**Kick-off: bench-top Cartesian robot**

Customers who assemble small appliances move parts by hand between a conveyor and fixtures on a bench. They want a three-axis cantilever Cartesian robot to do this in two shifts. We plan 300 a year.

**Work**
- Payload 5 kg, tool included.
- Travel at least 950 mm along the bench and 340 mm vertically.
- Across the bench, the tool face must reach 600 mm from the mounting's centre line. Between cycles it must withdraw to within 130 mm of that line, where the conveyor's guard closes. On the other side, 800 mm from the line is free.
- Speeds of at least 250 mm/s along, 400 across and 200 vertically, each reached in 0.2 s.
- Repeatability ±0.05 mm.
- 5,000 km of travel on each axis at full payload.

**Fit**
- At most 1,650 mm long with supply plugs on, 850 mm high and 50 kg, so that two people can place it.
- Customers' tools have four M6 screws on 36 × 30 mm and two 5 mm dowels 40 mm apart.
- The bench takes M8 screws from below.
- 220 V single-phase, motors 1 kW together. The control cabinet is a separate project.

**Conditions**
- Dry halls with light dust.
- The load must stay up when power fails.
- No moving cable loops outside the machine, where parts and sleeves catch.
- Regreasing without dismantling.

**Cost**
- Factory cost of €3,200 without the cabinet.

We are a mid-sized machine builder with sheet-metal, welding, machining and assembly shops. Regular suppliers cover castings, forgings, mouldings, rubber, profiles, gears, electronics, surface treatment and catalogue drive parts.

**Design reasoning**

**1. What the long reach does to the loads**

I set the strokes at 1,070 mm along (X), 380 mm up (Z) and 565 mm across (Y), a tenth to a fifth over the brief, so that tools with offset jaws still cover the work. The tool face then runs from 106.5 to 671.5 mm from the centre line.

The moving arm weighs about 7 kg, with its centre some 267 mm out at full reach. With the payload at the tool face, the moment at the column is 49 N × 0.67 m + 69 N × 0.27 m, about 51 N m. This moment, more than the 5 kg itself, sizes the guides.

**2. An arm that withdraws**

- *A fixed beam with a sliding tool carriage* would stand 600 mm over the conveyor all the time. The 130 mm limit rules it out.
- *A vertical axis at the arm's end* would hang about 9.5 kg out there: 93 N × 0.6 m = 56 N m more, which doubles the moment.
- *Chosen:* X lies on the bench, Z stands on its carriage as a column, and Y's carriage is bolted to Z's carriage. Y's whole body travels. Withdrawn, its motor end stands 709 mm out on the free side, even on the buffers.

**3. Screws rather than belts, and their leads**

A direct belt drive with 100 mm a turn gives 2π × 1.27 N m / 0.1 m = 80 N. Z must lift about 16 kg, or 157 N, so a belt would need a reducer. Ball screws of 16 mm drive all three axes. They are rolled to class C7, which the cost aim decides: ground screws improve absolute lead, while the brief asks for repeatability.

X's screw has 1,295 mm of thread. With a root of about 13.5 mm it may turn at 15.1 × 10⁷ × 13.5 / 1,295² = 1,200 rpm before it whips. A 10 mm lead would need 1,500 rpm for 250 mm/s, so X gets 20 mm. Z and Y keep 10 mm.

| Axis | Moved | Force needed | Rated thrust | Speed |
|---|---|---|---|---|
| X | 32 kg | 32 × 1.5 = 48 N | 359 N | 300 mm/s at 900 rpm |
| Z | 16 kg | 157 + 16 × 1.25 = 177 N | 718 N | 250 mm/s at 1,500 rpm |
| Y | 12 kg | 12 × 2.5 = 30 N | 362 N | 500 mm/s at 3,000 rpm |

Thrust is 2π × 0.9 × torque / lead. Friction and the spinning parts come on top, within these margins. Z takes a 400 W motor, so that holding its load uses less than a quarter of the rated thrust. X shares it, and Y has 200 W.

**4. Motors inside the height limit**

A flange servo on a coupling housing would add about 100 mm to the robot's 770 mm and break the 850 mm limit. I use frameless motors. The stator is bonded into a milled motor block, and the rotor sits on a sleeve keyed to the screw. Z's motor block is 70 mm long. The price is that a failed stator is changed together with its block.

**5. Guides for a narrow arm**

Size 15 rails, 76 mm apart, carry X and Z. On the arm they would need Z's 126 mm section, and 810 mm of that weighs about 9.5 × 810 / 648 = 12 kg against 7.5 kg. The arm therefore gets miniature size 12 rails, 53 mm apart, in a 96 mm body.

Its long blocks stand 61 mm apart, because the carriage runs 18 mm past its wings under the cover. Without that overhang they would be 43 mm apart, less than their own 45.4 mm length. At full reach a block bears 49 N m / (2 × 0.061 m) + 118 N / 4 = 0.43 kN, against a rating of 3.72 kN. With a load factor of 1.5 that gives (3.72 / 0.65)³ × 50 km, about 9,400 km. On X and Z a block bears under 0.8 kN, against 7.8 kN, which by the same sum gives over 13,000 km.

**6. One screw end for three sizes**

The screw axis lies 37 mm above the underside in every module. One bearing block, bearing pair, cap, spacer, lock nut and encoder board therefore serve all three, at 900 a year each. This is the main answer to the cost aim.

Two 7001 bearings locate the motor end. The tail bearing floats, since over 30 K the aluminium outgrows X's screw by about 1,295 × 12 × 10⁻⁶ × 30 = 0.5 mm. Two 4 mm dowels lead the thrust into the body. One alone sees 2,160 N / (4 × 4 mm) = 135 MPa of bearing pressure at the peak of Z's motor, far above what its drive is set to give.

**7. A square column without fitting**

A 12 mm foot plate, a 15 mm back plate and two 12 mm ribs carry the column. A weldment would need stress relief and then milling; flat plates need only milling. Of each dowel pair, one sits in a reamed hole and the other in a slot, so hole distance needs no matching. One flank of each carriage's tongue is the datum for a rail's blocks.

**8. Cables under the covers**

Each axis has a power and a signal cable of 3.5 mm. X's base hides two small energy chains of 28 mm radius, eight cable diameters. The loops for the arm roll in raceways in the Z and Y covers. Two M23 plugs behind the column let the modules be parted. Their cables make two short turns there, which don't flex but would travel uncovered, so a hood on the column's foot plate encloses both.

**9. Holding and finding position**

A 1.3 N m spring-applied brake sits on Z's lower screw end. Gravity asks 157 N × 0.01 m / 2π = 0.25 N m. A magnetic encoder gives the angle within a turn at power-up, and a home sensor finds the turn. Two limit sensors and polyurethane buffers end each stroke.

**How each family is made**

- *Bodies, covers, cable clamps and keepers:* 6063 extrusions, sawn, then milled or drilled. A solid bar for X's body would weigh 37 kg (160 × 61 × 1,411 mm), more than the whole module with its drive. Rail seats and block pockets are milled, as an extruded face is not true enough.
- *Carriages, blocks and plates:* milled 6061, with inside corners to suit the cutter. No casting tools to pay for at 300 a year.
- *Round parts:* turned. Rotor sleeves are stainless 303; spacers, caps and washers are C45.
- *Sensor flags and rubber cable grips:* laser-cut.
- *Hood and arm's roof:* laser-cut and bent from 1.5 mm sheet of 5754, which bends more readily than 6061-T6.
- *Bought:* rails, screws, motors, bearings, brake, sensors, chains and connectors.

**Assembly**

1. Screw rails and sensors into each body and slide the guide blocks on.
2. On the bench, build the drive: carriage on the nut, bearing unit, spacer, lock nut, rotor, stator block and tail block. Plug the sensor leads into the encoder board while its tunnel is open from below.
3. Lower the drive into the body. Press the carriage's datum against its blocks, then tighten carriage, bearing block and tail block.
4. Lay the cables; fit covers and end plates.
5. Dowel the bracket on X's carriage, then the column on the bracket.
6. Bolt the table to Z's carriage, plug the arm in and bolt it on by its adapter. Then screw on the arm's roof, which hides the adapter's upper screws, and slide the hood over the plugs from behind.
7. Run all strokes slowly; test limits and brake.

**Check against the brief**

The changes called for from here on aren't in the model below yet; all of them hold up its release.

- Payload 5 kg: met by the guides; a tool centred 100 mm beyond the face adds 5 N m and still leaves the arm's blocks about 7,000 km. If the tail block that bears the tool gives way, the load drops. Two M4 screws alone would hold it by friction, so two 4 mm dowels, 54 mm apart, lead it into the body. With that tool one sees 49 N × 112 / 54 = 102 N along the arm and 49 N down, or 7 MPa. To be tested under load. Missed for a tool that strikes something: the screws have to be worked out for that.
- Travel: met, 1,070 and 380 mm.
- Reach, withdrawal and free side: met, 671, 106.5 and 709 mm.
- Speed and 0.2 s: met, 300, 500 and 250 mm/s.
- Repeatability: to be tested, with the arm's sag, the nuts' play and the screws' warming. At the far end of X its screw grows by 1,110 × 12 × 10⁻⁶ = 0.013 mm per kelvin, so 4 K use up the 0.05 mm; how the controller can correct for this has to be worked out.
- 5,000 km: met for the guides' rolling life. Screws, guide lubrication and rolling cables are to be tested.
- Size: met, 770 mm high and about 1,500 mm long with plugs.
- Mass: about 46 kg by estimate, without the larger chains and any wider bodies; to be weighed with them, as they could use up the 4 kg left.
- Supply: met, 220 V and 1,000 W.
- Tool and bench: met for the bench, by twenty M8 threads in X's body. The tool's holes match in size and place, but lie in the arm's tail block, behind an 8 mm plate with clearance holes. How far customers' screws and dowels stand out has to be asked; for short ones that plate must be cut away round the tool.
- Load held without power: met, five times over.
- No loops outside: met for the rolling loops, and behind the column by the hood; missed for the tool's own lines (see the end).
- Regreasing: met for the nuts, by a nipple in each carriage's flank; missed for the guide blocks, which rely on built-in reservoirs. They need grease ports fed from outside through the carriages; how the small size 12 blocks can be reached has to be worked out.
- Light dust: to be tested. The slots are open. The arm's upper one, 21 mm wide, faces up, and a dropped screw could land on the ball screw, so a bent sheet along the arm roofs that slot, 3 mm clear of the carriage. Fingers fit into the slots too, and the carriage would crush them: the robot may run only behind an interlocked guard round its whole reach, whose room and price have to be worked out.
- €3,200: not costed; bought parts and shop hours have to be priced before release. Shared drive parts, rolled screws and extrusions serve it.

Two more trade-offs. Z's peak thrust against rigid work at full reach would load an arm block with 2,160 × 653 / (2 × 61) + 2,160 / 4 = 12.1 kN, above its static 5.88 kN. Drive Z's torque is therefore limited to 0.7 N m, or 396 N, where moving the load takes 177 N. With the weight of 157 N it then presses with 553 N at most, and a block bears 3.1 kN. X's peak thrust would load one with 1,080 × 653 / (2 × 61) + 1,080 / 4 = 6.05 kN, so drive X gets the same limit: 198 N, where moving the load takes 48 N, and 1.1 kN on a block. A blow at speed comes on top, and belongs in the sum for the tail block's screws. No air or power runs to the tool; users lead their own lines along the flanks' T-slots. Between the axes these would hang in moving loops outside, so the chains and raceways must be enlarged to take them, which may widen the bodies.

design.py (build123d, millimetres) builds the pieces and their assembly, and ends with product, the parts list, where each made piece names the folder of its shop programs. Its other words: bodies: what moves as one, the first standing still; joins: how the copies of a body hold; joints: a tree, each at 0 in the pose drawn; stops: copies that meet at the end of a range; couples: gears, screws, belts and cables; cables: drawn only; order: each copy with the way it comes from, and how far; show: about six seconds of the product at work; stands: false if it is held, hung or bolted down; mounted: what a wall, door or bench holds; carries: the load of its use; yearly: how many are made in a year; spec: the ratings, loads, sizes and flows of such a product; drives: what moves each axis; tools: tool points with their payload. Part 1 of 3:

FILE: design.py
"""Three-axis cantilever Cartesian robot: base module X, column Z and travelling arm Y, each a half-covered ball screw slide.

A module's pieces are drawn with x along the module from its motor end (the head), y across it and z up from its underside.
"""
import math
from collections import defaultdict
from dataclasses import dataclass

from build123d import *


# ---------------------------------------------------------------- sizes

UP, DOWN, HEAD, TAIL = (0, 0, 1), (0, 0, -1), (-1, 0, 0), (1, 0, 0)
SIDES = (-1, 1)
ON_BASE = (Align.CENTER, Align.CENTER, Align.MIN)

# ISO metric screws, by thread size
PITCH = {2: 0.4, 2.5: 0.45, 3: 0.5, 4: 0.7, 5: 0.8, 6: 1, 8: 1.25, 12: 1, 20: 1.5, 23: 1}
CLEARANCE = {2: 2.4, 2.5: 2.7, 3: 3.4, 4: 4.5, 5: 5.5, 6: 6.6, 8: 9}
COUNTERBORE = {2: 4.2, 2.5: 5, 3: 6, 4: 7.5, 5: 9.5, 6: 11, 8: 14}
CAP_HEAD = {2: 3.8, 2.5: 4.5, 3: 5.5, 4: 7, 5: 8.5, 6: 10, 8: 13}
HEX_KEY = {2: 1.5, 2.5: 2, 3: 2.5, 4: 3, 5: 4, 6: 5, 8: 6}
SUNK_HEAD = 2.24  # ISO 10642 head, in diameters
LEAD_IN = 0.5  # chamfer on seats, spigots and shaft ends
RING_EDGE = 0.3
CUTTER_R = 3.2  # inside corners of milled outlines
POCKET_R = 6.5  # inside corners of deep pockets

# Heights above a module's underside, the same in all three
AXIS_Z, POCKET_Z, FLOOR_Z, SEAT_Z, SHELF_Z = 37, 7, 10, 12, 13.5

# Extrusions
RECESS_DEEP = 3  # the band along the underside
WALL_BEVEL = (6, 4)  # across and down, on top of each wall
GROOVE_W, GROOVE_DEEP = 3, 1.2  # clamp groove in each flank
T_MOUTH, T_LIP, T_WIDE, T_DEEP = 3.4, 1.5, 6, 3.8  # T-slot for DIN 562 M3 nuts
COVER_T, CROWN_STEP = 2.5, 1.5
DIE_R = 0.4
SEAT_RELIEF = 3  # free width beside each rail
POCKET_PLAY, POCKET_RUN_OUT = 0.1, 7
WALL_PLAY, WALL_RELIEF_Z = 1.5, 14  # the walls of Z and Y are milled true to the rails, this far from blocks and carriage
BENCH_PITCH = 120  # counterbores for M6 from above, and between them M8 threads for screws from below, which need no cover off

# Ball screw with a DIN 69051 flanged nut
SCREW_D = 16
NUT_D, NUT_L, NUT_FLANGE_D, NUT_FLANGE_T, NUT_FLATS, NUT_PCD = 28, 47, 48, 10, 40, 38
GREASE_ANGLE, GREASE_PORT_D = 25, 4  # the port in the flange's bearing face, on the screws' circle
FLATS, FLATS_L = 13, 10  # spanner flats near the tail, which the nut never reaches
JOURNAL_D, END_D, BRAKE_END_D = 12, 10, 8
BEARING_W, FIXED_BEARING_D, TAIL_BEARING_D = 8, 28, 26  # 7001 and 6000
FIXED_RING_D, TAIL_RING_D = 17.1, 15.1  # over the inner rings
CIRCLIP_GROOVE_D, CIRCLIP_GROOVE_W = 9.6, 1.1  # DIN 471
ROTOR_KEY, BRAKE_KEY = (3, 16, 1.8), (2, 8, 1.2)  # DIN 6885 A: width, length, depth in the shaft
KEY_TOP_PLAY = 0.2
LOCK_NUT_D, LOCK_NUT_L = 21, 8
SPACER_D, SPACER_BORE, SPACER_L = 17, 12.1, 8
END_WASHER_D, END_WASHER_T = 15, 3

# Bearing block and tail block
BLOCK_W, BLOCK_T, TOWER_W, SHOULDER_Z, BLOCK_TOP = 74, 22, 53, 50.5, 63
FOOT_SCREW_Y, FOOT_SCREW_X, TAIL_SCREW_X, FOOT_SCREW_SINK = 31, (6, 16), 7, 4.5
THRUST_DOWEL_Y = 27  # two dowels lead the screw's thrust into the body
TAIL_DOWEL_X = 12  # two more lead the tool's load from the arm's tail block into its body
TUNNEL_W, TUNNEL_Z = 32, 13  # way for the sensor and brake leads
SPIGOT_L, SPIGOT_PLAY, SHOULDER_BORE = 3, 0.04, 23
CAP_D, CAP_PLAY, CAP_T, CAP_PCD = 46, 0.2, 4, 36
CAP_GAP = 0.4  # under the cap, so that it clamps the outer rings at their least width
MOTOR_SCREW_SQUARE = 42
TAIL_BEARING_AT, TAIL_JOURNAL_L = 1, 10.5
BRAKE_D, BRAKE_L, BRAKE_PCD, BRAKE_AT, BRAKE_POCKET_D, BRAKE_END_L = 56, 14.5, 50, 12, 57.5, 13
BRAKE_ANGLES = (90, 210, 330)
TOOL_HOLES, TOOL_DOWELS = (36, 30), 40

# Motor block's outer end: a stepped bore, shut by a lid on Z and Y and by a sunk end shield with a hub on X
PILOT_D, PILOT_DEEP, LIP_D = 50, 3.5, 42
SHIELD_HUB_D, SHIELD_HOLE_D, SHIELD_HUB_L = 26, 16, 8
SHIELD_T, SHIELD_STOP_D, SHIELD_STOP_L = 2, 38, 2  # its closed floor, and the shoulder behind it
WINDOW_PLAY = 0.2
DIAGONALS = (45, 135, 225, 315)

# Frameless servo motor inside the motor block
STATOR_D, STATOR_BORE, WINDING_L, WINDING_ROOM_D = 50, 35, 4, 48
WINDING_D = (37.6, 46)
ROTOR_D, ROTOR_BORE, ROTOR_OVERHANG = 33.8, 26, 4  # at the outer end; toward the encoder the magnets end flush with the stack, which keeps their field from the angle sensor
BOND_GAP = 0.04
SLEEVE_MOUTH_D, SLEEVE_FLANGE_D, SLEEVE_RECESS_D, SLEEVE_RELIEF = 16, 33, 22, 2
RING_D, RING_BORE, RING_T, RING_PILOT = 32, 24, 7, 6.8

# Stations along the screw, from the bearing block's motor-side face
BEARINGS_AT = 2
THREAD_AT = BEARINGS_AT + 2 * BEARING_W
RECESS_AT = THREAD_AT - CAP_GAP
SPACER_AT = BEARINGS_AT - SPACER_L
LOCK_NUT_AT = SPACER_AT - LOCK_NUT_L
JOURNAL_AT = LOCK_NUT_AT - 0.5
DRIVE_END_AT = JOURNAL_AT - 24
WASHER_AT = DRIVE_END_AT - 0.5
KEY_AT = (JOURNAL_AT + DRIVE_END_AT) / 2
STACK_END = -16
RING_AT = -13.7  # the ring runs 1.6 off the bare board; the angle sensor lies beside its rim, in 45 to 90 mT

# Encoder board
BOARD_D, BOARD_BORE, BOARD_T, BOARD_WASHER = 48, 21.5, 1.6, 0.5  # it comes off over the lock nut
BOARD_TAB_W, BOARD_TAB_L = 29, 29.4
BOARD_PCD, BOARD_ANGLES = 40, (45, 225)
BOARD_AT = -SPIGOT_L - BOARD_WASHER
SIDE_NOTCH, FLOOR_NOTCH = (18, 18), (31, 8)  # width and depth, in the motor block's rear face

# Carriages
TONGUE_Z, TUNNEL_D, WALL_GAP = 17, 20, 2
TONGUE_PLAY = 1  # on the -y side; the tongue's +y flank is the datum, against which that rail's blocks are pressed and tightened
NOTCH_W, NOTCH_L = 51, 15  # takes the nut's flange and its screw heads
BUFFER_D, BUFFER_L, BUFFER_STUD, BUFFER_Y, BUFFER_Z = 10, 5, 6, 32, 43
FLAG_AT, FLAG_L, FLAG_Y, FLAG_T, FLAG_R = 25, 20, (-12, 9), 3, 2
FLAG_HOLES = [(-4.5, 2), (4.5, 2)]
NIPPLE_M, NIPPLE_L, GREASE_RISE = 8, 5.5, 5.5  # the grease way runs in from a flank, this far above the deck's underside
DECK_FIXTURE = [(x, s * 66) for x in (-40, 0, 80) for s in SIDES]  # holes by which the X carriage is screwed down for milling, clear of its grease way

# Sensors: they switch at 1.5 mm; the flag passes 1 mm over them, the nut's flange 4 mm
SENSOR_L, SENSOR_W, SENSOR_H, SENSOR_EYE, SENSOR_SCREWS_X = 20, 8, 4, 6.5, (-4, 1)
SENSOR_Y, SENSOR_GAP, HOME_OFFSET = -10, 1, 70
SENSOR_Z = TONGUE_Z - FLAG_T - SENSOR_GAP - SENSOR_H
SENSOR_PLUG, SENSOR_NOSE = (5, 7, 3.6), (3, 5, 2)
LEAD_D, LEAD_CROSSING = 2, 26  # a lead crosses its sensor's milled seat within this length, and is then pressed into its groove
LEAD_GROOVES_Y, LEAD_GROOVE = (-2, 2, 6, 10), (1.6, 2.8, 2.5)  # head limit, home, tail limit and brake; mouth, bottom and depth
LEAD_Y, LEAD_Z = (-9, -2.2, 4.6, 11), 10.6  # their sockets on the encoder board

# Cables
CABLE_D, CABLE_PITCH = 3.5, 3.6
POWER, SIGNAL = SIDES  # the two lanes of a pair
LANE_Z, LOOP_Y, FENCE_Y, FENCE_Z = 12, 64, (55.4, 57), 15  # the base's troughs for the energy chains, between a rib and the wall
CHAIN_W, CHAIN_H, CHAIN_CHEEK, CHAIN_R, CHAIN_L = 13, 10, 1.5, 28, 645
CHAIN_END_L, CHAIN_FLOOR, CHAIN_SCREWS_X, CHAIN_GRIP_L = 26, 3.2, (7, 15), 4  # an end bracket, from its pivot
CHAIN_AT, CHAIN_RAMP = -103, 15  # the moving pivot, from the X carriage's middle; the cables' rise from a bracket
SNAP_Y, SNAP_Z, SNAP_MOUTH = (47, 54.4), (8, 11.8), 3.2  # lipped groove in the shelf of X and Z, for the module's own cables
SNAP_OPENING_Y = (40.5, 54.8)  # milled away at the groove's ends
INLET_Y, INLET_Z, INLET_D, RISER_Y = 48.5, 21, 14, (46, 41)  # where the cables and their plugs enter the column; foot and top of the arm's pair there
RACE_Y = 33.6  # middle of a loop's leg in the cover's raceway
RACE_RIB, RACE_FLANGE_Y, RACE_FLANGE_T, RACE_HALF = (37.3, 39), 30.5, 1.2, 1.9
UPPER_FLANGE_Y, KEEPERS_X, KEEPER_WINDOW = 27.5, (110, 270, 430), 18  # the arm's upper raceway is deeper, and keepers clamp the part of its leg that never rolls
DECK_CABLE_Y, LOOP_JOG, LOOP_LEAD = 24.2, (6.5, 17.5, 31), 38  # on the carriage; from its clamp up into the raceway; to the nearest bend
CROSSING_W, CROSSING_OUT = 14, 4  # open cable way in a wing, to beyond its middle
CLAMP_L, CLAMP_H, CLAMP_REACH, CLAMP_HEEL, CABLE_SQUEEZE = 8, 6, 7.5, 4.2, 0.4
GRIP_T, GRIP_Y, GRIP_OVERSIZE = 3, 28.3, 0.5  # rubber comb in each motor block's notch

# Connectors and earthing
SOCKET_Y, SOCKET_Z, SOCKET_EARTH_Z = 62, (24, 64), 52
SOCKETS = [(sum(SNAP_Y) / 2, SOCKET_Z[1]), (-SOCKET_Y, SOCKET_Z[0]), (SOCKET_Y, SOCKET_Z[0])]  # M20 x 1.5 for the M23 sockets of X, Z and Y, over 40 apart
SOCKET_TAIL, SOCKET_TAIL_D, SOCKET_L = 14, 16, 17
PLUG_NUT_D, PLUG_D, PLUG_THREAD_L, PLUG_L = 26, 22, 10, 45  # M23 cable plug, from the socket's mouth
COUPLER = {POWER: (7, 7), SIGNAL: (10, 6)}  # width and height of the latched wire-to-wire connectors
COUPLER_L, COUPLER_NOSE, MOTOR_COUPLER_AT = 25, 8, 9.5
JUNCTION, JUNCTION_DEEP = (7, 53, -33, 58), 7.5  # pocket in the Z table, in which the arm is plugged
JUNCTION_X, JUNCTION_Y, JUNCTION_TURN, JUNCTION_EARTH = {POWER: 24, SIGNAL: 14.5}, 20, -26, (30, -16)  # its connectors, the slack's turn and the lug
EARTH_AT, EARTH_Z, EARTH_DEEP, EARTH_D = 34, 20, 6.5, 1.5  # earth screw in the motor block's flank, from its rear face
LUG_D, LUG_T, LUG_L, LUG_BARREL_D, TOOTHED_T = 5.5, 0.7, 10, 3.2, 0.4
GRUB = (4, 5)  # cup-point set screw: earths a stator's stack across its glue, and plugs the X carriage's grease way


@dataclass(frozen=True)
class Guide:
    """A profile rail and its ball block."""
    size: int
    rail_h: float
    pitch: float
    screw: float
    rail_sink: float
    rail_screw_l: int
    height: float
    gap: float
    width: float
    length: float
    steel: float
    holes: tuple
    thread_l: float
    rail_grams: int  # a metre
    block_grams: int
    rating: str


GUIDE_15 = Guide(size=15, rail_h=12.5, pitch=60, screw=4, rail_sink=5.3, rail_screw_l=16, height=24, gap=4.5, width=34, length=57,
                 steel=40, holes=(26, 26), thread_l=6, rail_grams=1250, block_grams=150, rating="7.8 kN")
GUIDE_12 = Guide(size=12, rail_h=8, pitch=25, screw=3, rail_sink=4.5, rail_screw_l=8, height=13, gap=3, width=27, length=45.4,
                 steel=32.4, holes=(20, 20), thread_l=4, rail_grams=650, block_grams=54, rating="long, 3.72 kN, static 5.88 kN")


@dataclass(kw_only=True)
class Module:
    """The sizes in which the three slide modules differ."""
    name: str
    length: float
    width: float
    height: float
    stroke: float
    wall: float
    wall_z: float
    recess: float  # half widths, like channel, cover, crown, tongue, belly and wing
    channel: float
    groove_z: float
    slot_z: float
    cover: float
    crown: float
    crown_t: float
    cover_z: tuple  # bottom and top of the cover's edge
    cover_screw: tuple  # size, length, distance from the end, half spacing
    head_t: float
    tail_t: float
    plate_screw: tuple  # size, length, half spacing, heights
    motor: tuple  # width and top of the motor block
    proud: float  # of the motor block beyond the head plate
    nose: float  # from the motor face to the stator stack
    stack: float
    hub: float  # of the rotor sleeve beyond the stack
    pilot_chamfer: float
    tail_block_t: float
    guide: Guide
    rail_y: float
    carriage_l: float  # over its wings
    overhang: float  # of its middle beyond the wings, under the cover at the tail end
    first_block: float  # from the carriage's head end to its first guide blocks
    block_screw_l: int
    deck_z: float
    wing: tuple
    wing_z: float
    wing_screw: float
    wing_holes: tuple
    wing_dowel: float
    nut_angles: tuple
    grease: tuple  # side of the nipple, and its distance from the nut's flange
    cable_sides: tuple  # of the deck, on which cables cross
    cable_y: float
    clamp_x: float
    crossing_x: float
    dip: float = 1.5  # in the deck, which leads the cables under the cover's edge to the wing
    race_drop: float = 0  # of the cable loop below the cover's roof
    watts: int
    torque: tuple  # rated and peak, N m
    lead: int  # of the ball screw
    speed: int  # mm/s

    def __post_init__(self):
        self.body_l = self.length - self.head_t - self.tail_t
        self.motor_l = self.nose + self.stack - STACK_END
        self.block_at = self.motor_l - self.proud
        self.tail_at = self.length - self.tail_t - self.tail_block_t
        self.tail_x = self.carriage_l / 2 + self.overhang
        self.middle = (self.block_at + BLOCK_T + self.tail_at) / 2
        self.travel = (self.block_at + BLOCK_T + BUFFER_L + self.carriage_l / 2, self.tail_at - BUFFER_L - self.tail_x)  # from buffer to buffer
        self.limits = tuple((sum(self.travel) + s * self.stroke) / 2 for s in SIDES)
        self.rail_l = self.tail_at - self.block_at - BLOCK_T - 2
        self.thread_l = self.tail_at + TAIL_BEARING_AT - self.block_at - THREAD_AT
        self.roof_z = self.height - self.crown_t
        self.race_z = self.roof_z - self.race_drop
        self.tongue = self.rail_y - self.guide.width / 2
        self.belly = self.rail_y + self.guide.width / 2
        self.belly_z = SEAT_Z + self.guide.height
        self.under_z = self.wall_z + WALL_GAP
        self.wing_y = sum(self.wing) / 2
        self.nut_x = NOTCH_L - self.carriage_l / 2
        self.blocks_x = (self.first_block + (self.guide.length - self.carriage_l) / 2, self.tail_x - self.guide.length / 2)


BASE = Module(
    name="X", length=1433, width=160, height=93, stroke=1070,
    wall=9, wall_z=61, recess=16, channel=16, groove_z=9, slot_z=19,
    cover=74, crown=36, crown_t=3, cover_z=(80, 86), cover_screw=(3, 8, 17, 19),
    head_t=12, tail_t=10, plate_screw=(4, 16, 75, (6, 52)),
    motor=(82, 71), proud=3, nose=32, stack=42, hub=4, pilot_chamfer=2, tail_block_t=24,
    guide=GUIDE_15, rail_y=38, carriage_l=200, overhang=0, first_block=15.5, block_screw_l=40, deck_z=75.5,
    wing=(77, 92), wing_z=97, wing_screw=6, wing_holes=(67, 88), wing_dowel=-40, nut_angles=DIAGONALS, grease=(1, 29),
    cable_sides=SIDES, cable_y=63, clamp_x=20, crossing_x=39, dip=CABLE_D,  # a cover that is leant on lands on the clamps, clear of the cables
    watts=400, torque=(1.27, 3.82), lead=20, speed=300)  # the longer lead keeps this screw from whipping
COLUMN = Module(
    name="Z", length=648, width=126, height=72, stroke=380,
    wall=7, wall_z=40, recess=26, channel=18, groove_z=12.5, slot_z=23,
    cover=57, crown=32, crown_t=3, cover_z=(62.5, 66), cover_screw=(3, 8, 11, 11.5),
    head_t=6, tail_t=6, plate_screw=(3, 12, 59, (6, 32)),
    motor=(60, 69), proud=12, nose=12, stack=42, hub=7, pilot_chamfer=LEAD_IN, tail_block_t=30,
    guide=GUIDE_15, rail_y=38, carriage_l=132, overhang=0, first_block=15.5, block_screw_l=16, deck_z=55.5,
    wing=(60, 73), wing_z=74, wing_screw=5, wing_holes=(12, 38), wing_dowel=-25, nut_angles=DIAGONALS, grease=(-1, 6.5),
    cable_sides=(1,), cable_y=DECK_CABLE_Y, clamp_x=5, crossing_x=25, race_drop=5.3,
    watts=400, torque=(1.27, 3.82), lead=10, speed=250)
ARM = Module(
    name="Y", length=810, width=96, height=67, stroke=565,
    wall=7, wall_z=38, recess=26, channel=18, groove_z=12.5, slot_z=23,
    cover=39, crown=32, crown_t=3, cover_z=(59, 65.5), cover_screw=(3, 8, 16, 22),
    head_t=10, tail_t=8, plate_screw=(3, 12, 44, (6, 31)),
    motor=(60, 64), proud=0, nose=14, stack=22, hub=7, pilot_chamfer=LEAD_IN, tail_block_t=16,
    guide=GUIDE_12, rail_y=26.5, carriage_l=108, overhang=18, first_block=19.5, block_screw_l=25, deck_z=54.5,
    wing=(42, 53), wing_z=69, wing_screw=5, wing_holes=(14, 42), wing_dowel=0, nut_angles=(0, 45, 135, 180), grease=(-1, 6.5),
    cable_sides=(-1,), cable_y=DECK_CABLE_Y, clamp_x=-9.5, crossing_x=-28, race_drop=RACE_HALF,
    watts=200, torque=(0.64, 1.91), lead=10, speed=500)  # the overhang spreads the blocks, and stops the tool face 8 short of the adapter

SHIELD_AT = BASE.nose - WINDING_L - 1 - SHIELD_STOP_L  # its shoulder, from the motor face
CHAIN_SEAT_Z = LANE_Z + 2 * CHAIN_R  # of the moving end brackets

# Column bracket, Z table and arm adapter
FOOT_T, BACK_T, BACK_H, BACK_AT = 12, 15, 211, -26  # BACK_AT: the column's back, from the X carriage's middle
COLUMN_GAP = 1  # under the column, so that its dowels alone set its height
BRACKET_W = 2 * BASE.wing[1]
BACK_SCREWS_Y, BACK_DOWEL_Y = (22, 66), 44
COLUMN_SCREWS_Z, COLUMN_DOWEL_Z = (77, 137, 197), 107
RIB_T, RIB_L, RIB_H, RIB_LAND, RIB_Y = 12, 100, 190, 20, 22
RIB_SCREWS_X, RIB_SCREWS_Z = (25, 75), (50, 150)
TABLE_T, ADAPTER_T, ADAPTER_L = 10, 10, 186
ADAPTER_PITCH, ADAPTER_ROWS = 36, 118
ADAPTER_DOWELS = 80
PLATE_R = 1
SHEET_T, SHEET_R = 1.5, 1.5  # hood and roof: thickness, and inside of the bends
HOOD_X, HOOD_TOP, HOOD_SCREWS_X = (-10.5, 97), 52, (10, 77.5)  # from the X carriage's middle and the foot plate's underside
ROOF_Y, ROOF_EDGE_Z, ROOF_SCREW_Z, ROOF_STEP_Z, ROOF_PITCH = 56, 25.5, 29.5, 36, 180  # over the arm's upper slot, 3 clear of the carriage's wing
DOWEL_L = {4: 8, 5: 12, 6: 16}
SLOT_TRAVEL, SLOT_PLAY, DOWEL_SPARE = 1, 0.02, 0.5  # a dowel's room along its slot, across it and beyond its end

X_AT, Z_AT, Y_AT = 599, 532, 580

PAYLOAD_KG, SCREW_EFFICIENCY = 5, 0.9


# ---------------------------------------------------------------- features

@dataclass
class Holes:
    """A pattern of like holes: clear, sunk (countersunk), tap, ream, slot (for a dowel), plain or spot. They start at the points, on a face that looks along out."""
    kind: str
    size: float
    out: tuple
    points: list
    depth: float
    sink: float = 0  # depth of the counterbore
    through: bool = False
    pointed: bool = False  # ends in the drill's cone
    passage: float = 0  # depth to which a thread's core hole runs on
    along: tuple = ()  # the way a slot runs

    @property
    def drill_d(self):
        if self.kind == "tap":
            return self.size - PITCH[self.size]
        return CLEARANCE[self.size] if self.kind in ("clear", "sunk") else self.size

    @property
    def drill_depth(self):
        return self.passage or self.depth + (2.5 * PITCH[self.size] if self.kind == "tap" and not self.through else 0)

    def seats(self, lift=0):
        """Where the head of a screw bears in each hole."""
        return [Plane(p, z_dir=self.out).location * Pos(0, 0, lift - self.sink) for p in self.points]


def dowel_holes(size, out, points):
    """Blind holes for half of a dowel, which so can't walk out."""
    return Holes("ream", size, out, points, DOWEL_L[size] / 2)


def hole_and_slot(name, size, out, points, through=0):
    """Takes two dowels that stand in another piece: one locates in a reamed hole, the other clocks in a slot, which takes up the error in their distance.
    Both are blind, unless through gives the thickness."""
    (first, second), depth = points, through or DOWEL_L[size] / 2 + DOWEL_SPARE
    return {f"{name} locating dowel": Holes("ream", size, out, [first], depth, through=bool(through)),
            f"{name} clocking dowel": Holes("slot", size, out, [second], depth, through=bool(through), along=tuple((Vector(second) - Vector(first)).normalized()))}


def cut_slots(holes):
    with BuildSketch(*[Plane(p, x_dir=holes.along, z_dir=holes.out) for p in holes.points]) as slots:
        SlotCenterToCenter(SLOT_TRAVEL, holes.size + SLOT_PLAY)
    extrude(slots.sketch, -holes.depth, mode=Mode.SUBTRACT)


def drill(patterns):
    """Cuts hole patterns in the part that is being built."""
    for holes in patterns.values():
        if holes.kind == "slot":
            cut_slots(holes)
            continue
        with Locations(*holes.seats(holes.sink)):
            if holes.sink:
                CounterBoreHole(holes.drill_d / 2, COUNTERBORE[holes.size] / 2, holes.sink, holes.depth)
            elif holes.kind == "sunk":
                CounterSinkHole(holes.drill_d / 2, SUNK_HEAD * holes.size / 2, holes.depth, 90)
            elif holes.kind == "spot":
                Cone(0, holes.size / 2, holes.depth, align=(Align.CENTER, Align.CENTER, Align.MAX), mode=Mode.SUBTRACT)
            else:
                Hole(holes.drill_d / 2, holes.drill_depth)
            if holes.kind == "tap":
                Hole(holes.size / 2, holes.depth)
        if holes.pointed:
            with Locations(*holes.seats(-holes.drill_depth)):
                Cone(0, holes.drill_d / 2, 0.3 * holes.drill_d, align=(Align.CENTER, Align.CENTER, Align.MAX), mode=Mode.SUBTRACT)


def left_half(half):
    return [(-x, *rest) for x, *rest in reversed(half)]


def mirrored(half):
    """A whole outline from its right half, which runs from the bottom up. A corner is (x, y) or (x, y, radius)."""
    return half + left_half(half)


def rectangle(x0, x1, y0, y1, radius=0):
    return [(x0, y0, radius), (x1, y0, radius), (x1, y1, radius), (x0, y1, radius)]


def sketch(outline, plane=Plane.XY):
    """The face inside an outline, with its corners rounded."""
    with BuildSketch() as flat:
        Polygon(*[corner[:2] for corner in outline], align=None)
        for x, y, radius in (corner for corner in outline if len(corner) == 3 and corner[2]):
            fillet(flat.vertices().sort_by_distance((x, y, 0))[0], radius)
    return plane * flat.sketch


def circle_points(diameter, angles):
    return [(diameter / 2 * math.cos(math.radians(a)), diameter / 2 * math.sin(math.radians(a))) for a in angles]


def grid_points(across, up):
    return [(a * across / 2, b * up / 2) for a in SIDES for b in SIDES]


def round_screw(x, points):
    """Points about the ball screw's axis, in the cross section at x."""
    return [(x, y, AXIS_Z + z) for y, z in points]


def row(length, pitch, margin):
    """As many evenly spaced places as fit a length, about its middle."""
    count = int((length - 2 * margin) // pitch) + 1
    return [(k - (count - 1) / 2) * pitch for k in range(count)]


def bore(steps):
    """Cuts a stepped bore on the ball screw's axis; steps are (x, diameter)."""
    outline = [(steps[0][0], 0), (steps[-1][0], 0), *[(x, d / 2) for x, d in reversed(steps)]]
    revolve(sketch(outline, Plane.XY.offset(AXIS_Z)), Axis((0, 0, AXIS_Z), TAIL), mode=Mode.SUBTRACT)


def turned(profile):
    """A body of revolution about z; the profile's corners are (diameter, z)."""
    with BuildPart() as body:
        revolve(sketch([(d / 2, z) for d, z in profile], Plane.XZ), Axis.Z)
    return body.part


def ring_profile(inside, outside, length, edge=RING_EDGE):
    return [(inside, 0), (outside - 2 * edge, 0), (outside, edge), (outside, length - edge), (outside - 2 * edge, length), (inside, length)]


def head_room(size):
    return size + 0.3


# ---------------------------------------------------------------- body and cover

def body_outline(m):
    """The extruded channel: recessed underside, grooved flanks, bevelled walls, a shelf for each rail, and grooves for cables and leads."""
    out, inner = m.width / 2, m.width / 2 - m.wall
    groove = [(out, m.groove_z - GROOVE_W / 2), (out - GROOVE_DEEP, m.groove_z - GROOVE_W / 4), (out - GROOVE_DEEP, m.groove_z + GROOVE_W / 4), (out, m.groove_z + GROOVE_W / 2)]
    lower = [(out, T_MOUTH / 2), (out - T_LIP, T_MOUTH / 2), (out - T_LIP, T_WIDE / 2), (out - T_DEEP, T_WIDE / 2)]
    t_slot = [(y, m.slot_z - z) for y, z in lower] + [(y, m.slot_z + z) for y, z in reversed(lower)]
    wall = [(out, m.wall_z - WALL_BEVEL[1]), (out - WALL_BEVEL[0], m.wall_z), (inner, m.wall_z)]
    lip = SNAP_Y[0] + SNAP_MOUTH
    fence = [(FENCE_Y[1], LANE_Z), (FENCE_Y[1], FENCE_Z), (FENCE_Y[0], FENCE_Z), (FENCE_Y[0], SHELF_Z)]
    snap = [(lip, SHELF_Z), (lip, SNAP_Z[1]), (SNAP_Y[1], SNAP_Z[1]), (SNAP_Y[1], SNAP_Z[0]), (SNAP_Y[0], SNAP_Z[0]), (SNAP_Y[0], SHELF_Z)]
    lane = {"X": [(inner, LANE_Z), *fence, *snap], "Z": [(inner, SHELF_Z), *snap], "Y": [(inner, SHELF_Z)]}[m.name]
    half = [(m.recess - RECESS_DEEP, RECESS_DEEP), (m.recess, 0), (out, 0), *groove, *t_slot, *wall, *lane, (m.channel, SHELF_Z), (m.channel, FLOOR_Z)]
    mouth, bottom, deep = LEAD_GROOVE
    dovetail = [(mouth / 2, FLOOR_Z), (bottom / 2, FLOOR_Z - deep), (-bottom / 2, FLOOR_Z - deep), (-mouth / 2, FLOOR_Z)]
    floor = [(middle + y, z) for middle in reversed(LEAD_GROOVES_Y) for y, z in dovetail]
    return [(y, z, DIE_R) for y, z in half + floor + left_half(half)]


def body_pockets(m):
    """Outlines of the pockets for the blocks, and for the ends of the cable groove; they run out of the body's ends."""
    ends = [(-POCKET_R, m.block_at + BLOCK_T + POCKET_RUN_OUT), (m.tail_at - POCKET_RUN_OUT, m.length + POCKET_R)]
    block, motor = (BLOCK_W + POCKET_PLAY) / 2, (m.motor[0] + 1) / 2
    pockets = [rectangle(*end, -block, block, POCKET_R) for end in ends]
    if m is BASE:
        pockets.append(rectangle(-POCKET_R, m.block_at + POCKET_RUN_OUT, -motor, motor, POCKET_R))
    if m is not ARM:
        pockets += [rectangle(*end, *SNAP_OPENING_Y, POCKET_R) for end in ends]
    return pockets


def rail_seats(m):
    """(y0, y1) of the two rail seats; each rail bears on the inner shoulder."""
    return [sorted((s * (m.rail_y - m.guide.size / 2), s * (m.rail_y + m.guide.size / 2 + SEAT_RELIEF))) for s in SIDES]


def wall_relief(m):
    half = m.belly + WALL_PLAY
    return rectangle(m.travel[0] - m.carriage_l / 2 - POCKET_RUN_OUT, m.travel[1] + m.tail_x + POCKET_RUN_OUT, -half, half, POCKET_R)


def rail_holes(m):
    return row(m.rail_l, m.guide.pitch, 10)


def sensor_stations(m):
    """Head limit, home and tail limit: the flag's edge reaches a limit sensor's eye 1 mm beyond the stroke."""
    first = m.limits[0] + FLAG_AT - FLAG_L / 2 - 1 - SENSOR_EYE
    return first, first + HOME_OFFSET, m.limits[1] + FLAG_AT + FLAG_L / 2 + 1 - SENSOR_EYE


def sensor_seats(m):
    """Each seat reaches across to the groove of its sensor's lead."""
    behind, ahead = SENSOR_L / 2 + SENSOR_PLUG[0] + LEAD_CROSSING, SENSOR_L / 2 + CUTTER_R
    return [rectangle(x - behind, x + ahead, SENSOR_Y - SENSOR_W / 2 - 1, y, CUTTER_R) for x, y in zip(sensor_stations(m), LEAD_GROOVES_Y)]


def chain_points(pivot, z):
    return [(pivot + x, s * LOOP_Y, z) for s in SIDES for x in CHAIN_SCREWS_X]


def plate_screw_points(m, x):
    _, _, y, heights = m.plate_screw
    return [(x, s * y, z) for s in SIDES for z in heights]


def body_holes(m):
    size, length = m.plate_screw[:2]
    rails = [(m.middle + x, s * m.rail_y, SEAT_Z) for s in SIDES for x in rail_holes(m)]
    feet = [m.block_at + x for x in FOOT_SCREW_X] + [m.tail_at + TAIL_SCREW_X]
    holes = {
        "rails": Holes("tap", 3, UP, rails, 5.5) if m is ARM else Holes("tap", 4, UP, rails, SEAT_Z, through=True),
        "bearing blocks": Holes("tap", 4, UP, [(x, s * FOOT_SCREW_Y, POCKET_Z) for x in feet for s in SIDES], POCKET_Z, through=True),
        "thrust dowels": dowel_holes(4, UP, [(m.block_at + BLOCK_T / 2, s * THRUST_DOWEL_Y, POCKET_Z) for s in SIDES]),
        "sensors": Holes("tap", 2, UP, [(x + dx, SENSOR_Y, SENSOR_Z) for x in sensor_stations(m) for dx in SENSOR_SCREWS_X], 3.8),
        "head plate": Holes("tap", size, HEAD, plate_screw_points(m, m.head_t), length - size / 2),
        "tail plate": Holes("tap", size, TAIL, plate_screw_points(m, m.length - m.tail_t), length - size / 2)}
    if m is BASE:
        bench_y, bench_x = (m.channel + m.rail_y - m.guide.size // 2) / 2, [m.middle + x for x in row(m.rail_l, BENCH_PITCH, 30)]
        holes["bench"] = Holes("clear", 6, UP, [(x, s * bench_y, SHELF_Z) for s in SIDES for x in bench_x], SHELF_Z, head_room(6))
        holes["bench threads"] = Holes("tap", 8, DOWN, [(x + BENCH_PITCH / 2, s * bench_y, 0) for s in SIDES for x in bench_x[:-1]], SHELF_Z, through=True)
        holes["chain ends"] = Holes("tap", 3, UP, chain_points(m.middle + CHAIN_AT, LANE_Z), 6)
    if m is COLUMN:
        holes["back plate"] = Holes("tap", 6, DOWN, [(m.length - z, s * m.rail_y, 0) for s in SIDES for z in COLUMN_SCREWS_Z], SHELF_Z, through=True)
        holes |= hole_and_slot("back plate", 6, DOWN, [(m.length - COLUMN_DOWEL_Z, s * m.rail_y, 0) for s in SIDES], through=SEAT_Z)
        holes["cables"] = Holes("plain", INLET_D, DOWN, [(m.length - INLET_Z, s * INLET_Y, 0) for s in SIDES], SHELF_Z, through=True)
    if m is ARM:
        holes["tail dowels"] = dowel_holes(4, UP, [(m.tail_at + TAIL_DOWEL_X, s * THRUST_DOWEL_Y, POCKET_Z) for s in SIDES])
        holes["slot roof"] = Holes("tap", 3, (0, 1, 0), slot_roof_points(m.width / 2), m.wall, through=True)
    return holes


def make_body(m):
    with BuildPart() as body:
        extrude(sketch(body_outline(m), Plane.YZ.offset(m.head_t)), m.body_l, dir=TAIL)
        for y0, y1 in rail_seats(m):
            extrude(sketch(rectangle(0, m.length, y0, y1), Plane.XY.offset(SEAT_Z)), SHELF_Z, dir=UP, mode=Mode.SUBTRACT)
        for pocket in body_pockets(m):
            extrude(sketch(pocket, Plane.XY.offset(POCKET_Z)), SHELF_Z, dir=UP, mode=Mode.SUBTRACT)
        for seat in sensor_seats(m):
            extrude(sketch(seat, Plane.XY.offset(SENSOR_Z)), SHELF_Z, dir=UP, mode=Mode.SUBTRACT)
        if m is not BASE:
            extrude(sketch(wall_relief(m), Plane.XY.offset(WALL_RELIEF_Z)), m.wall_z, dir=UP, mode=Mode.SUBTRACT)
        drill(body_holes(m))
    return body.part


def cover_half(m, flange_y):
    """A raised flat crown, a shoulder and a lip at the edge. On Z and Y a flanged rib forms the cables' raceway."""
    low, edge = m.cover_z
    y0, z0 = m.crown + CROWN_STEP, min(m.height - CROWN_STEP - COVER_T, m.roof_z - 0.3)
    y1, z1 = m.cover - COVER_T, edge - COVER_T + 0.3
    roots, flange = [(y, z0 + (z1 - z0) * (y - y0) / (y1 - y0)) for y in RACE_RIB], m.race_z - RACE_HALF
    rib = [(RACE_RIB[0], flange), (flange_y, flange), (flange_y, flange - RACE_FLANGE_T), (RACE_RIB[1], flange - RACE_FLANGE_T)]
    step, lip = [(m.crown - 1, m.roof_z), (y0, z0)], [(y1, z1), (y1, low), (m.cover, low)]
    under = {"X": step + lip, "Z": [*step, roots[0], *rib, roots[1], *lip], "Y": [(RACE_RIB[0], m.roof_z), *rib]}[m.name]
    return [(y, z, DIE_R) for y, z in (*under, (m.cover, edge), (y0, m.height - CROWN_STEP), (m.crown, m.height))]


def cover_outline(m):
    return cover_half(m, UPPER_FLANGE_Y if m is ARM else RACE_FLANGE_Y) + left_half(cover_half(m, RACE_FLANGE_Y))


def raceway_openings(m):
    """(outline, height): the raceway is milled away where the loop's fixed leg enters it, and the arm's upper flange at each keeper."""
    x0, x1 = (m.tail_at - 25, m.length + 10) if m is COLUMN else (-10, m.block_at + BLOCK_T + POCKET_RUN_OUT)
    half = RACE_RIB[1] + POCKET_R
    windows = [rectangle(x - KEEPER_WINDOW / 2, x + KEEPER_WINDOW / 2, RACE_RIB[0] - KEEPER_WINDOW, RACE_RIB[0], CUTTER_R) for x in KEEPERS_X if m is ARM]
    return [(rectangle(x0, x1, -half, half, POCKET_R), m.race_z + RACE_HALF), *[(window, m.race_z) for window in windows]]


def cover_holes(m):
    size, _, end, y = m.cover_screw
    holes = {"ends": Holes("sunk", size, UP, [(x, s * y, m.height) for x in (end, m.length - end) for s in SIDES], m.crown_t)}
    if m is ARM:
        holes["keepers"] = Holes("sunk", 3, UP, [(x, RACE_Y - CLAMP_REACH, m.height) for x in KEEPERS_X], m.crown_t)
    return holes


def cover_taps(m, x):
    size, length, _, y = m.cover_screw
    return Holes("tap", size, UP, [(x, s * y, m.roof_z) for s in SIDES], length - m.crown_t + 2 * PITCH[size])


def make_cover(m):
    with BuildPart() as cover:
        extrude(sketch(cover_outline(m), Plane.YZ.offset(m.head_t)), m.body_l, dir=TAIL)
        if m is not BASE:
            for opening, height in raceway_openings(m):
                extrude(sketch(opening), height, dir=UP, mode=Mode.SUBTRACT)
        drill(cover_holes(m))
    return cover.part


# ---------------------------------------------------------------- end plates

SPARE_HOLE = (50, 16.5, 7)  # base head plate: y, z and diameter of a spare hole
SPOT_Y, SPOT_Z, SPOT_D = 63, 70, 3
BRACKET_SCREW_Y, BRACKET_SCREW_Z = 10, 79
COVER_BRACKET = (14, 52, 16)


def end_plate_outline(m):
    """Follows the body's flanks and the cover's top."""
    out = m.width / 2
    neck_z = m.wall_z + (out - WALL_BEVEL[0] - m.cover) * WALL_BEVEL[1] / WALL_BEVEL[0]
    return mirrored([(out, 0, DIE_R), (out, m.wall_z - WALL_BEVEL[1], DIE_R), (m.cover, neck_z, CUTTER_R), (m.cover, m.cover_z[1], DIE_R),
                     (m.crown + CROWN_STEP, m.height - CROWN_STEP, CUTTER_R), (m.crown, m.height, DIE_R)])


def motor_outline(m, play=0):
    wide, top = m.motor
    return rectangle(-wide / 2 - play, wide / 2 + play, POCKET_Z - play, top + play, CUTTER_R + play)


def head_plate_holes(m):
    size = m.plate_screw[0]
    holes = {"body": Holes("clear", size, HEAD, plate_screw_points(m, 0), m.head_t, head_room(size))}
    if m is BASE:
        holes["cover bracket"] = Holes("clear", 3, HEAD, [(0, s * BRACKET_SCREW_Y, BRACKET_SCREW_Z) for s in SIDES], m.head_t, head_room(3))
        holes["spare lead"] = Holes("plain", SPARE_HOLE[2], HEAD, [(0, *SPARE_HOLE[:2])], m.head_t, through=True)
        holes["spots"] = Holes("spot", SPOT_D, HEAD, [(0, s * SPOT_Y, SPOT_Z) for s in SIDES], SPOT_D / 2)
    return holes


def make_head_plate(m):
    with BuildPart() as plate:
        extrude(sketch(end_plate_outline(m), Plane.YZ), m.head_t, dir=TAIL)
        extrude(sketch(motor_outline(m, WINDOW_PLAY), Plane.YZ), m.head_t, dir=TAIL, mode=Mode.SUBTRACT)
        drill(head_plate_holes(m))
    return plate.part


def tail_plate_holes(m):
    size = m.plate_screw[0]
    holes = {"body": Holes("clear", size, TAIL, plate_screw_points(m, m.tail_t), m.tail_t, head_room(size))}
    if m is BASE:
        holes["sockets"] = Holes("tap", 20, TAIL, [(m.tail_t, y, z) for y, z in SOCKETS], m.tail_t, through=True)
        holes["earth"] = Holes("tap", 3, HEAD, [(0, -SOCKET_Y, SOCKET_Z[1])], EARTH_DEEP)
    if m is ARM:  # the tool's screws and dowels pass through to the tail block
        holes["tool"] = Holes("clear", 6, TAIL, round_screw(m.tail_t, grid_points(*TOOL_HOLES)), m.tail_t)
        holes["tool dowels"] = Holes("clear", 5, TAIL, round_screw(m.tail_t, circle_points(TOOL_DOWELS, (0, 180))), m.tail_t)
    return holes


def make_tail_plate(m):
    with BuildPart() as plate:
        extrude(sketch(end_plate_outline(m), Plane.YZ), m.tail_t, dir=TAIL)
        drill(tail_plate_holes(m))
    return plate.part


def cover_bracket_outline():
    _, wide, high = COVER_BRACKET
    return rectangle(-wide / 2, wide / 2, BASE.roof_z - high, BASE.roof_z, PLATE_R)


def cover_bracket_holes():
    return {"head plate": Holes("tap", 3, HEAD, [(0, s * BRACKET_SCREW_Y, BRACKET_SCREW_Z) for s in SIDES], COVER_BRACKET[0], through=True),
            "cover": cover_taps(BASE, BASE.cover_screw[2] - BASE.head_t)}


def make_cover_bracket():
    with BuildPart() as bracket:
        extrude(sketch(cover_bracket_outline(), Plane.YZ), COVER_BRACKET[0], dir=TAIL)
        drill(cover_bracket_holes())
    return bracket.part


# ---------------------------------------------------------------- motor block, bearing block, tail block

def motor_block_holes(m):
    holes = {"bearing block": Holes("tap", 4, TAIL, round_screw(m.motor_l, grid_points(MOTOR_SCREW_SQUARE, MOTOR_SCREW_SQUARE)), 9),
             "earth": Holes("tap", 3, (0, 1, 0), [(m.motor_l - EARTH_AT, m.motor[0] / 2, EARTH_Z)], EARTH_DEEP),
             "stack": Holes("tap", GRUB[0], DOWN, [(m.nose + m.stack / 2, 0, POCKET_Z)], GRUB[1] + LEAD_IN, through=True)}
    if m is not BASE:
        holes["cover"] = cover_taps(m, m.cover_screw[2] + m.proud)
    return holes


def make_motor_block(m):
    room = m.nose - WINDING_L - 1
    lip = [(SHIELD_AT, LIP_D), (SHIELD_AT, SHIELD_STOP_D), (room, SHIELD_STOP_D)] if m is BASE else [(room, LIP_D)]
    with BuildPart() as block:
        extrude(sketch(motor_outline(m), Plane.YZ), m.motor_l, dir=TAIL)
        bore([(0, PILOT_D + 2 * m.pilot_chamfer), (m.pilot_chamfer, PILOT_D), (PILOT_DEEP, PILOT_D), (PILOT_DEEP, LIP_D), *lip,
              (room, WINDING_ROOM_D), (m.nose, WINDING_ROOM_D), (m.nose, STATOR_D), (m.motor_l - LEAD_IN, STATOR_D), (m.motor_l, STATOR_D + 2 * LEAD_IN)])
        rear = Plane.YZ.offset(m.motor_l)
        extrude(sketch(rectangle(0, m.width, AXIS_Z - SIDE_NOTCH[0] / 2, AXIS_Z + SIDE_NOTCH[0] / 2), rear), SIDE_NOTCH[1], dir=HEAD, mode=Mode.SUBTRACT)
        extrude(sketch(rectangle(-FLOOR_NOTCH[0] / 2, FLOOR_NOTCH[0] / 2, 0, AXIS_Z), rear), FLOOR_NOTCH[1], dir=HEAD, mode=Mode.SUBTRACT)
        drill(motor_block_holes(m))
    return block.part


def lid_profile():
    """From the end that goes in first."""
    outside = PILOT_D - BOND_GAP  # a flush lid, bonded in, shuts the pilot of the column and of the arm
    return [(outside - 2 * LEAD_IN, PILOT_DEEP), (outside, PILOT_DEEP - LEAD_IN), (outside, RING_EDGE), (outside - 2 * RING_EDGE, 0)]


def make_motor_lid():
    return turned([(0, 0), (0, PILOT_DEEP), *lid_profile()])


def shield_profile():
    """The outside, from the hub's face to the face that bears on the shoulder."""
    rim, top = LIP_D - BOND_GAP, SHIELD_T + SHIELD_HUB_L  # bonded all round, so that no finger, chip or liquid reaches the motor
    return [(SHIELD_HUB_D - 2 * LEAD_IN, top), (SHIELD_HUB_D, top - LEAD_IN), (SHIELD_HUB_D, SHIELD_T), (rim, SHIELD_T), (rim, RING_EDGE), (rim - 2 * RING_EDGE, 0)]


def make_end_shield():
    return turned([(0, 0), (0, SHIELD_T), (SHIELD_HOLE_D, SHIELD_T), (SHIELD_HOLE_D, SHIELD_T + SHIELD_HUB_L), *shield_profile()])


def block_outline(top):
    """A tower on two shoulders, with a tunnel underneath."""
    return mirrored([(TUNNEL_W / 2, TUNNEL_Z), (TUNNEL_W / 2, POCKET_Z), (BLOCK_W / 2, POCKET_Z, PLATE_R), (BLOCK_W / 2, SHOULDER_Z), (TOWER_W / 2, SHOULDER_Z), (TOWER_W / 2, top)])


def foot_holes(stations):
    return Holes("clear", 4, UP, [(x, s * FOOT_SCREW_Y, SHOULDER_Z) for x in stations for s in SIDES], SHOULDER_Z - POCKET_Z, FOOT_SCREW_SINK)


def bearing_block_holes():
    return {"body": foot_holes(FOOT_SCREW_X),
            **hole_and_slot("thrust", 4, DOWN, [(BLOCK_T / 2, s * THRUST_DOWEL_Y, POCKET_Z) for s in SIDES]),
            "motor block": Holes("clear", 4, TAIL, round_screw(BLOCK_T, grid_points(MOTOR_SCREW_SQUARE, MOTOR_SCREW_SQUARE)), BLOCK_T, head_room(4)),
            "cap": Holes("tap", 3, TAIL, round_screw(RECESS_AT, circle_points(CAP_PCD, DIAGONALS)), 7),
            "board": Holes("tap", 2.5, HEAD, round_screw(-SPIGOT_L, circle_points(BOARD_PCD, BOARD_ANGLES)), 5)}


def make_bearing_block():
    with BuildPart() as block:
        with BuildSketch(Plane.YZ):
            with Locations((0, AXIS_Z)):
                Circle((STATOR_D - SPIGOT_PLAY) / 2)
        extrude(amount=-SPIGOT_L)
        chamfer(block.edges().sort_by(Axis.X)[0], LEAD_IN)
        extrude(sketch(rectangle(-TUNNEL_W / 2, TUNNEL_W / 2, 0, TUNNEL_Z), Plane.YZ), SPIGOT_L, dir=HEAD, mode=Mode.SUBTRACT)
        extrude(sketch(block_outline(BLOCK_TOP), Plane.YZ), BLOCK_T, dir=TAIL)
        bore([(-SPIGOT_L, SHOULDER_BORE), (BEARINGS_AT, SHOULDER_BORE), (BEARINGS_AT, FIXED_BEARING_D), (RECESS_AT - LEAD_IN, FIXED_BEARING_D),
              (RECESS_AT, FIXED_BEARING_D + 2 * LEAD_IN), (RECESS_AT, CAP_D), (BLOCK_T, CAP_D)])
        drill(bearing_block_holes())
    return block.part


def tail_block_holes(m):
    thick = m.tail_block_t
    holes = {"body": foot_holes([TAIL_SCREW_X]), "cover": cover_taps(m, thick + m.tail_t - m.cover_screw[2])}
    if m is COLUMN:
        holes["cover"] = Holes("tap", 3, UP, holes["cover"].points, 6.5, through=True)  # they break into the brake's pocket
        holes["brake"] = Holes("tap", 3, TAIL, round_screw(BRAKE_AT, circle_points(BRAKE_PCD, BRAKE_ANGLES)), 7)
    if m is ARM:
        holes["tool"] = Holes("tap", 6, TAIL, round_screw(thick, grid_points(*TOOL_HOLES)), thick, through=True)
        holes["tool dowels"] = Holes("ream", 5, TAIL, round_screw(thick, circle_points(TOOL_DOWELS, (0, 180))), thick, through=True)
        holes |= hole_and_slot("body", 4, DOWN, [(TAIL_DOWEL_X, s * THRUST_DOWEL_Y, POCKET_Z) for s in SIDES])
    return holes


def make_tail_block(m):
    """The tail bearing floats in its bore; the column's block also houses the brake."""
    thick = m.tail_block_t
    rest = [(BRAKE_AT, TAIL_BEARING_D), (BRAKE_AT, BRAKE_POCKET_D), (thick, BRAKE_POCKET_D)] if m is COLUMN else [(thick, TAIL_BEARING_D)]
    with BuildPart() as block:
        extrude(sketch(block_outline(m.roof_z), Plane.YZ), thick, dir=TAIL)
        bore([(0, TAIL_BEARING_D + 2 * LEAD_IN), (LEAD_IN, TAIL_BEARING_D), *rest])
        drill(tail_block_holes(m))
    return block.part


def bearing_cap_holes():
    return {"block": Holes("sunk", 3, UP, [(x, y, CAP_T) for x, y in circle_points(CAP_PCD, DIAGONALS)], CAP_T)}


def make_bearing_cap():
    with BuildPart() as cap:
        add(turned(ring_profile(SHOULDER_BORE, CAP_D - CAP_PLAY, CAP_T)))
        drill(bearing_cap_holes())
    return cap.part


def make_spacer():
    return turned(ring_profile(SPACER_BORE, SPACER_D, SPACER_L))


def make_rotor_washer():
    return turned(ring_profile(CLEARANCE[4], END_WASHER_D, END_WASHER_T))


def sleeve_profiles(m):
    """Outside and inside of the rotor sleeve, each from its nose to its flange. The recess bears on the lock nut."""
    nose, shoulder, end = STACK_END - m.stack - m.hub, STACK_END, RING_AT + RING_PILOT
    seat, pilot = ROTOR_BORE - BOND_GAP, RING_BORE - BOND_GAP
    outside = [(seat - 2 * LEAD_IN, nose), (seat, nose + LEAD_IN), (seat, shoulder), (SLEEVE_FLANGE_D, shoulder), (SLEEVE_FLANGE_D, RING_AT), (pilot, RING_AT), (pilot, end)]
    inside = [(SLEEVE_MOUTH_D + 2 * LEAD_IN, nose), (SLEEVE_MOUTH_D, nose + LEAD_IN), (SLEEVE_MOUTH_D, WASHER_AT), (END_D, WASHER_AT),
              (END_D, LOCK_NUT_AT - SLEEVE_RELIEF), (END_D + 2 * SLEEVE_RELIEF, LOCK_NUT_AT), (SLEEVE_RECESS_D, LOCK_NUT_AT), (SLEEVE_RECESS_D, end)]
    return outside, inside


def keyway_top(key, shaft_d):
    """From the shaft's axis to the floor of the hub's keyway."""
    return shaft_d / 2 - key[2] + key[0] + KEY_TOP_PLAY


def make_rotor_sleeve(m):
    outside, inside = sleeve_profiles(m)
    with BuildPart() as sleeve:
        add(turned(outside + inside[::-1]))
        extrude(sketch(rectangle(0, keyway_top(ROTOR_KEY, END_D), -ROTOR_KEY[0] / 2, ROTOR_KEY[0] / 2), Plane.XY.offset(WASHER_AT)), LOCK_NUT_AT - WASHER_AT, dir=UP, mode=Mode.SUBTRACT)
    return sleeve.part

# ---------------------------------------------------------------- carriage

def carriage_outline(m):
    """A tongue for the nut, a belly on the guide blocks, a deck through both slots, and a wing up past each edge of the cover."""
    inner, outer = m.wing
    datum, free = ([(y - LEAD_IN, TONGUE_Z), (y, TONGUE_Z + LEAD_IN), (y, m.belly_z)] for y in (m.tongue, m.tongue - TONGUE_PLAY))
    rest = [(m.belly, m.belly_z), (m.belly, m.under_z), (outer, m.under_z), (outer, m.wing_z), (inner, m.wing_z), (inner, m.deck_z)]
    return datum + rest + left_half(free + rest)


def wing_points(m, z):
    return [(a * x, s * m.wing_y, z) for s in SIDES for a in SIDES for x in m.wing_holes]


def wing_dowels(m, z):
    return [(m.wing_dowel, s * m.wing_y, z) for s in SIDES]


def grease_port(m):
    """Where the grease passes from the carriage into the nut's flange, from the screw's axis."""
    (y, z), = circle_points(NUT_PCD, [GREASE_ANGLE])
    return m.grease[0] * y, z


def grease_holes(m):
    """From the nipple in a flank across to the port; in the base's high carriage a plugged hole leads down to it."""
    (side, along), (y, z) = m.grease, grease_port(m)
    x, flank = m.nut_x + along, m.wing[1]
    holes = {"port": Holes("plain", GREASE_PORT_D, HEAD, round_screw(m.nut_x, [(y, z)]), along + 2, pointed=True),
             "nipple": Holes("tap", NIPPLE_M, (0, side, 0), [(x, side * flank, m.under_z + GREASE_RISE)], NIPPLE_L + 2, passage=flank - abs(y) - 1, pointed=True)}
    if m is BASE:
        holes["plug"] = Holes("tap", GRUB[0], UP, [(x, y, m.deck_z)], GRUB[1] + 1.2, passage=m.deck_z - AXIS_Z - z, pointed=True)
    return holes


def carriage_holes(m):
    g, end = m.guide, m.carriage_l / 2
    blocks = [(x + dx, s * m.rail_y + dy, m.deck_z) for s in SIDES for x in m.blocks_x for dx, dy in grid_points(*g.holes)]
    through = m.deck_z - m.belly_z
    holes = {"guide blocks": Holes("clear", g.screw, UP, blocks, through, through + g.thread_l - 1 - m.block_screw_l),
             "wings": Holes("tap", m.wing_screw, UP, wing_points(m, m.wing_z), 2 * m.wing_screw),
             "dowels": dowel_holes(m.wing_screw, UP, wing_dowels(m, m.wing_z)),
             "nut": Holes("tap", 5, HEAD, round_screw(m.nut_x, circle_points(NUT_PCD, m.nut_angles)), 11.5),
             "head buffers": Holes("tap", 4, HEAD, [(-end, s * BUFFER_Y, BUFFER_Z) for s in SIDES], BUFFER_STUD + 1.2),
             "tail buffers": Holes("tap", 4, TAIL, [(m.tail_x, s * BUFFER_Y, BUFFER_Z) for s in SIDES], BUFFER_STUD + 1.2),
             "flag": Holes("tap", 3, DOWN, [(FLAG_AT + x, y, TONGUE_Z) for x, y in FLAG_HOLES], 6),
             "cable clamps": Holes("tap", 3, UP, [(m.clamp_x, s * (m.cable_y - CLAMP_REACH), m.deck_z) for s in m.cable_sides], 7)}
    if m is BASE:
        holes["chain ends"] = Holes("tap", 3, UP, chain_points(CHAIN_AT, CHAIN_SEAT_Z), CHAIN_SEAT_Z - m.under_z, through=True)
        holes["fixture"] = Holes("clear", 6, UP, [(x, y, m.deck_z) for x, y in DECK_FIXTURE], m.deck_z - m.under_z)
    return holes


def crossing_outline(m, side, inner, outer=CROSSING_OUT):
    """A cable way across a wing or the plate on it; inner and outer count from the wing's middle."""
    return rectangle(m.crossing_x - CROSSING_W / 2, m.crossing_x + CROSSING_W / 2, *sorted((side * (m.wing_y - inner), side * (m.wing_y + outer))), CUTTER_R)


def deck_pockets(m):
    """(outline, top, floor) of the cable ways, all open from above, and of the seats for the energy chains."""
    way, floor, pockets = math.copysign(1, m.crossing_x - m.clamp_x), m.deck_z - m.dip, []
    dip_x = sorted((m.clamp_x + way * (CLAMP_L + 1) / 2, m.crossing_x + way * CROSSING_W / 2))
    for s in m.cable_sides:
        pockets += [(rectangle(*dip_x, *sorted((s * (m.cable_y - CABLE_PITCH - 1.5), s * (m.wing[0] - 1))), CUTTER_R), m.deck_z, floor),
                    (crossing_outline(m, s, CROSSING_W + 2), m.wing_z, floor)]
        if m is BASE:
            across = [s * LOOP_Y + a * (CHAIN_W + 1) / 2 for a in SIDES]
            pockets.append((rectangle(CHAIN_AT - CHAIN_H / 2, CHAIN_AT + CHAIN_END_L + CHAIN_RAMP, *across, CUTTER_R), m.deck_z, CHAIN_SEAT_Z))
    return pockets


def overhang_cuts(m):
    return [rectangle(m.carriage_l / 2, m.tail_x + 10, *sorted((s * m.belly, s * (m.wing[1] + 10))), POCKET_R) for s in SIDES if m.overhang]


def make_carriage(m):
    """The nut's g6 body is centred in an H7 seat, which is bored from the blocks' seats and their datum."""
    end, seat_end = m.carriage_l / 2, m.nut_x + NUT_L + 1
    with BuildPart() as carriage:
        extrude(sketch(carriage_outline(m), Plane.YZ.offset(-end)), end + m.tail_x, dir=TAIL)
        for cut in [rectangle(-end, m.nut_x, -NOTCH_W / 2, NOTCH_W / 2), *overhang_cuts(m)]:
            extrude(sketch(cut), m.wing_z, dir=UP, mode=Mode.SUBTRACT)
        bore([(m.nut_x, NUT_D + 2 * LEAD_IN), (m.nut_x + LEAD_IN, NUT_D), (seat_end, NUT_D), (seat_end, TUNNEL_D), (m.tail_x, TUNNEL_D)])
        for pocket, top, floor in deck_pockets(m):
            extrude(sketch(pocket, Plane.XY.offset(floor)), top - floor, dir=UP, mode=Mode.SUBTRACT)
        drill(carriage_holes(m) | grease_holes(m))
    return carriage.part


def flag_outline():
    return rectangle(-FLAG_L / 2, FLAG_L / 2, *FLAG_Y, FLAG_R)


FLAG_SCREWS = Holes("sunk", 3, DOWN, [(x, y, 0) for x, y in FLAG_HOLES], FLAG_T)


def make_flag():
    with BuildPart() as flag:
        extrude(sketch(flag_outline()), FLAG_T, dir=UP)
        drill({"screws": FLAG_SCREWS})
    return flag.part


def cable_clamp_outline():
    """Its screw stands at the origin; two cables run along x, squeezed under its hook."""
    heel, toe, grip = CLAMP_REACH - CABLE_PITCH, CLAMP_REACH + CABLE_PITCH, CABLE_D - CABLE_SQUEEZE
    return [(y, z, DIE_R) for y, z in ((-CLAMP_HEEL, 0), (heel, 0), (heel, grip), (toe, grip), (toe, CLAMP_H), (-CLAMP_HEEL, CLAMP_H))]


CLAMP_SCREW = Holes("sunk", 3, UP, [(0, 0, CLAMP_H)], CLAMP_H)
KEEPER_SCREW = Holes("tap", 3, DOWN, [(0, 0, 0)], CLAMP_H, through=True)


def make_cable_clamp():
    with BuildPart() as clamp:
        extrude(sketch(cable_clamp_outline(), Plane.YZ), CLAMP_L / 2, both=True)
        drill({"screw": CLAMP_SCREW})
    return clamp.part


def make_cable_keeper():
    """The clamp's section, tapped for a screw that comes through the arm's cover."""
    with BuildPart() as keeper:
        extrude(sketch(cable_clamp_outline(), Plane.YZ), CLAMP_L / 2, both=True)
        drill({"screw": KEEPER_SCREW})
    return keeper.part


def motor_exit(lane):
    """Station and y at which the power cable leaves the windings (lane -1), or the signal cable its socket on the encoder board (lane 1)."""
    return (STACK_END + WINDING_L / 2, WINDING_D[1] / 2) if lane < 0 else (BOARD_AT - BOARD_T - CABLE_PITCH / 2, BOARD_D / 2 - 2.2)
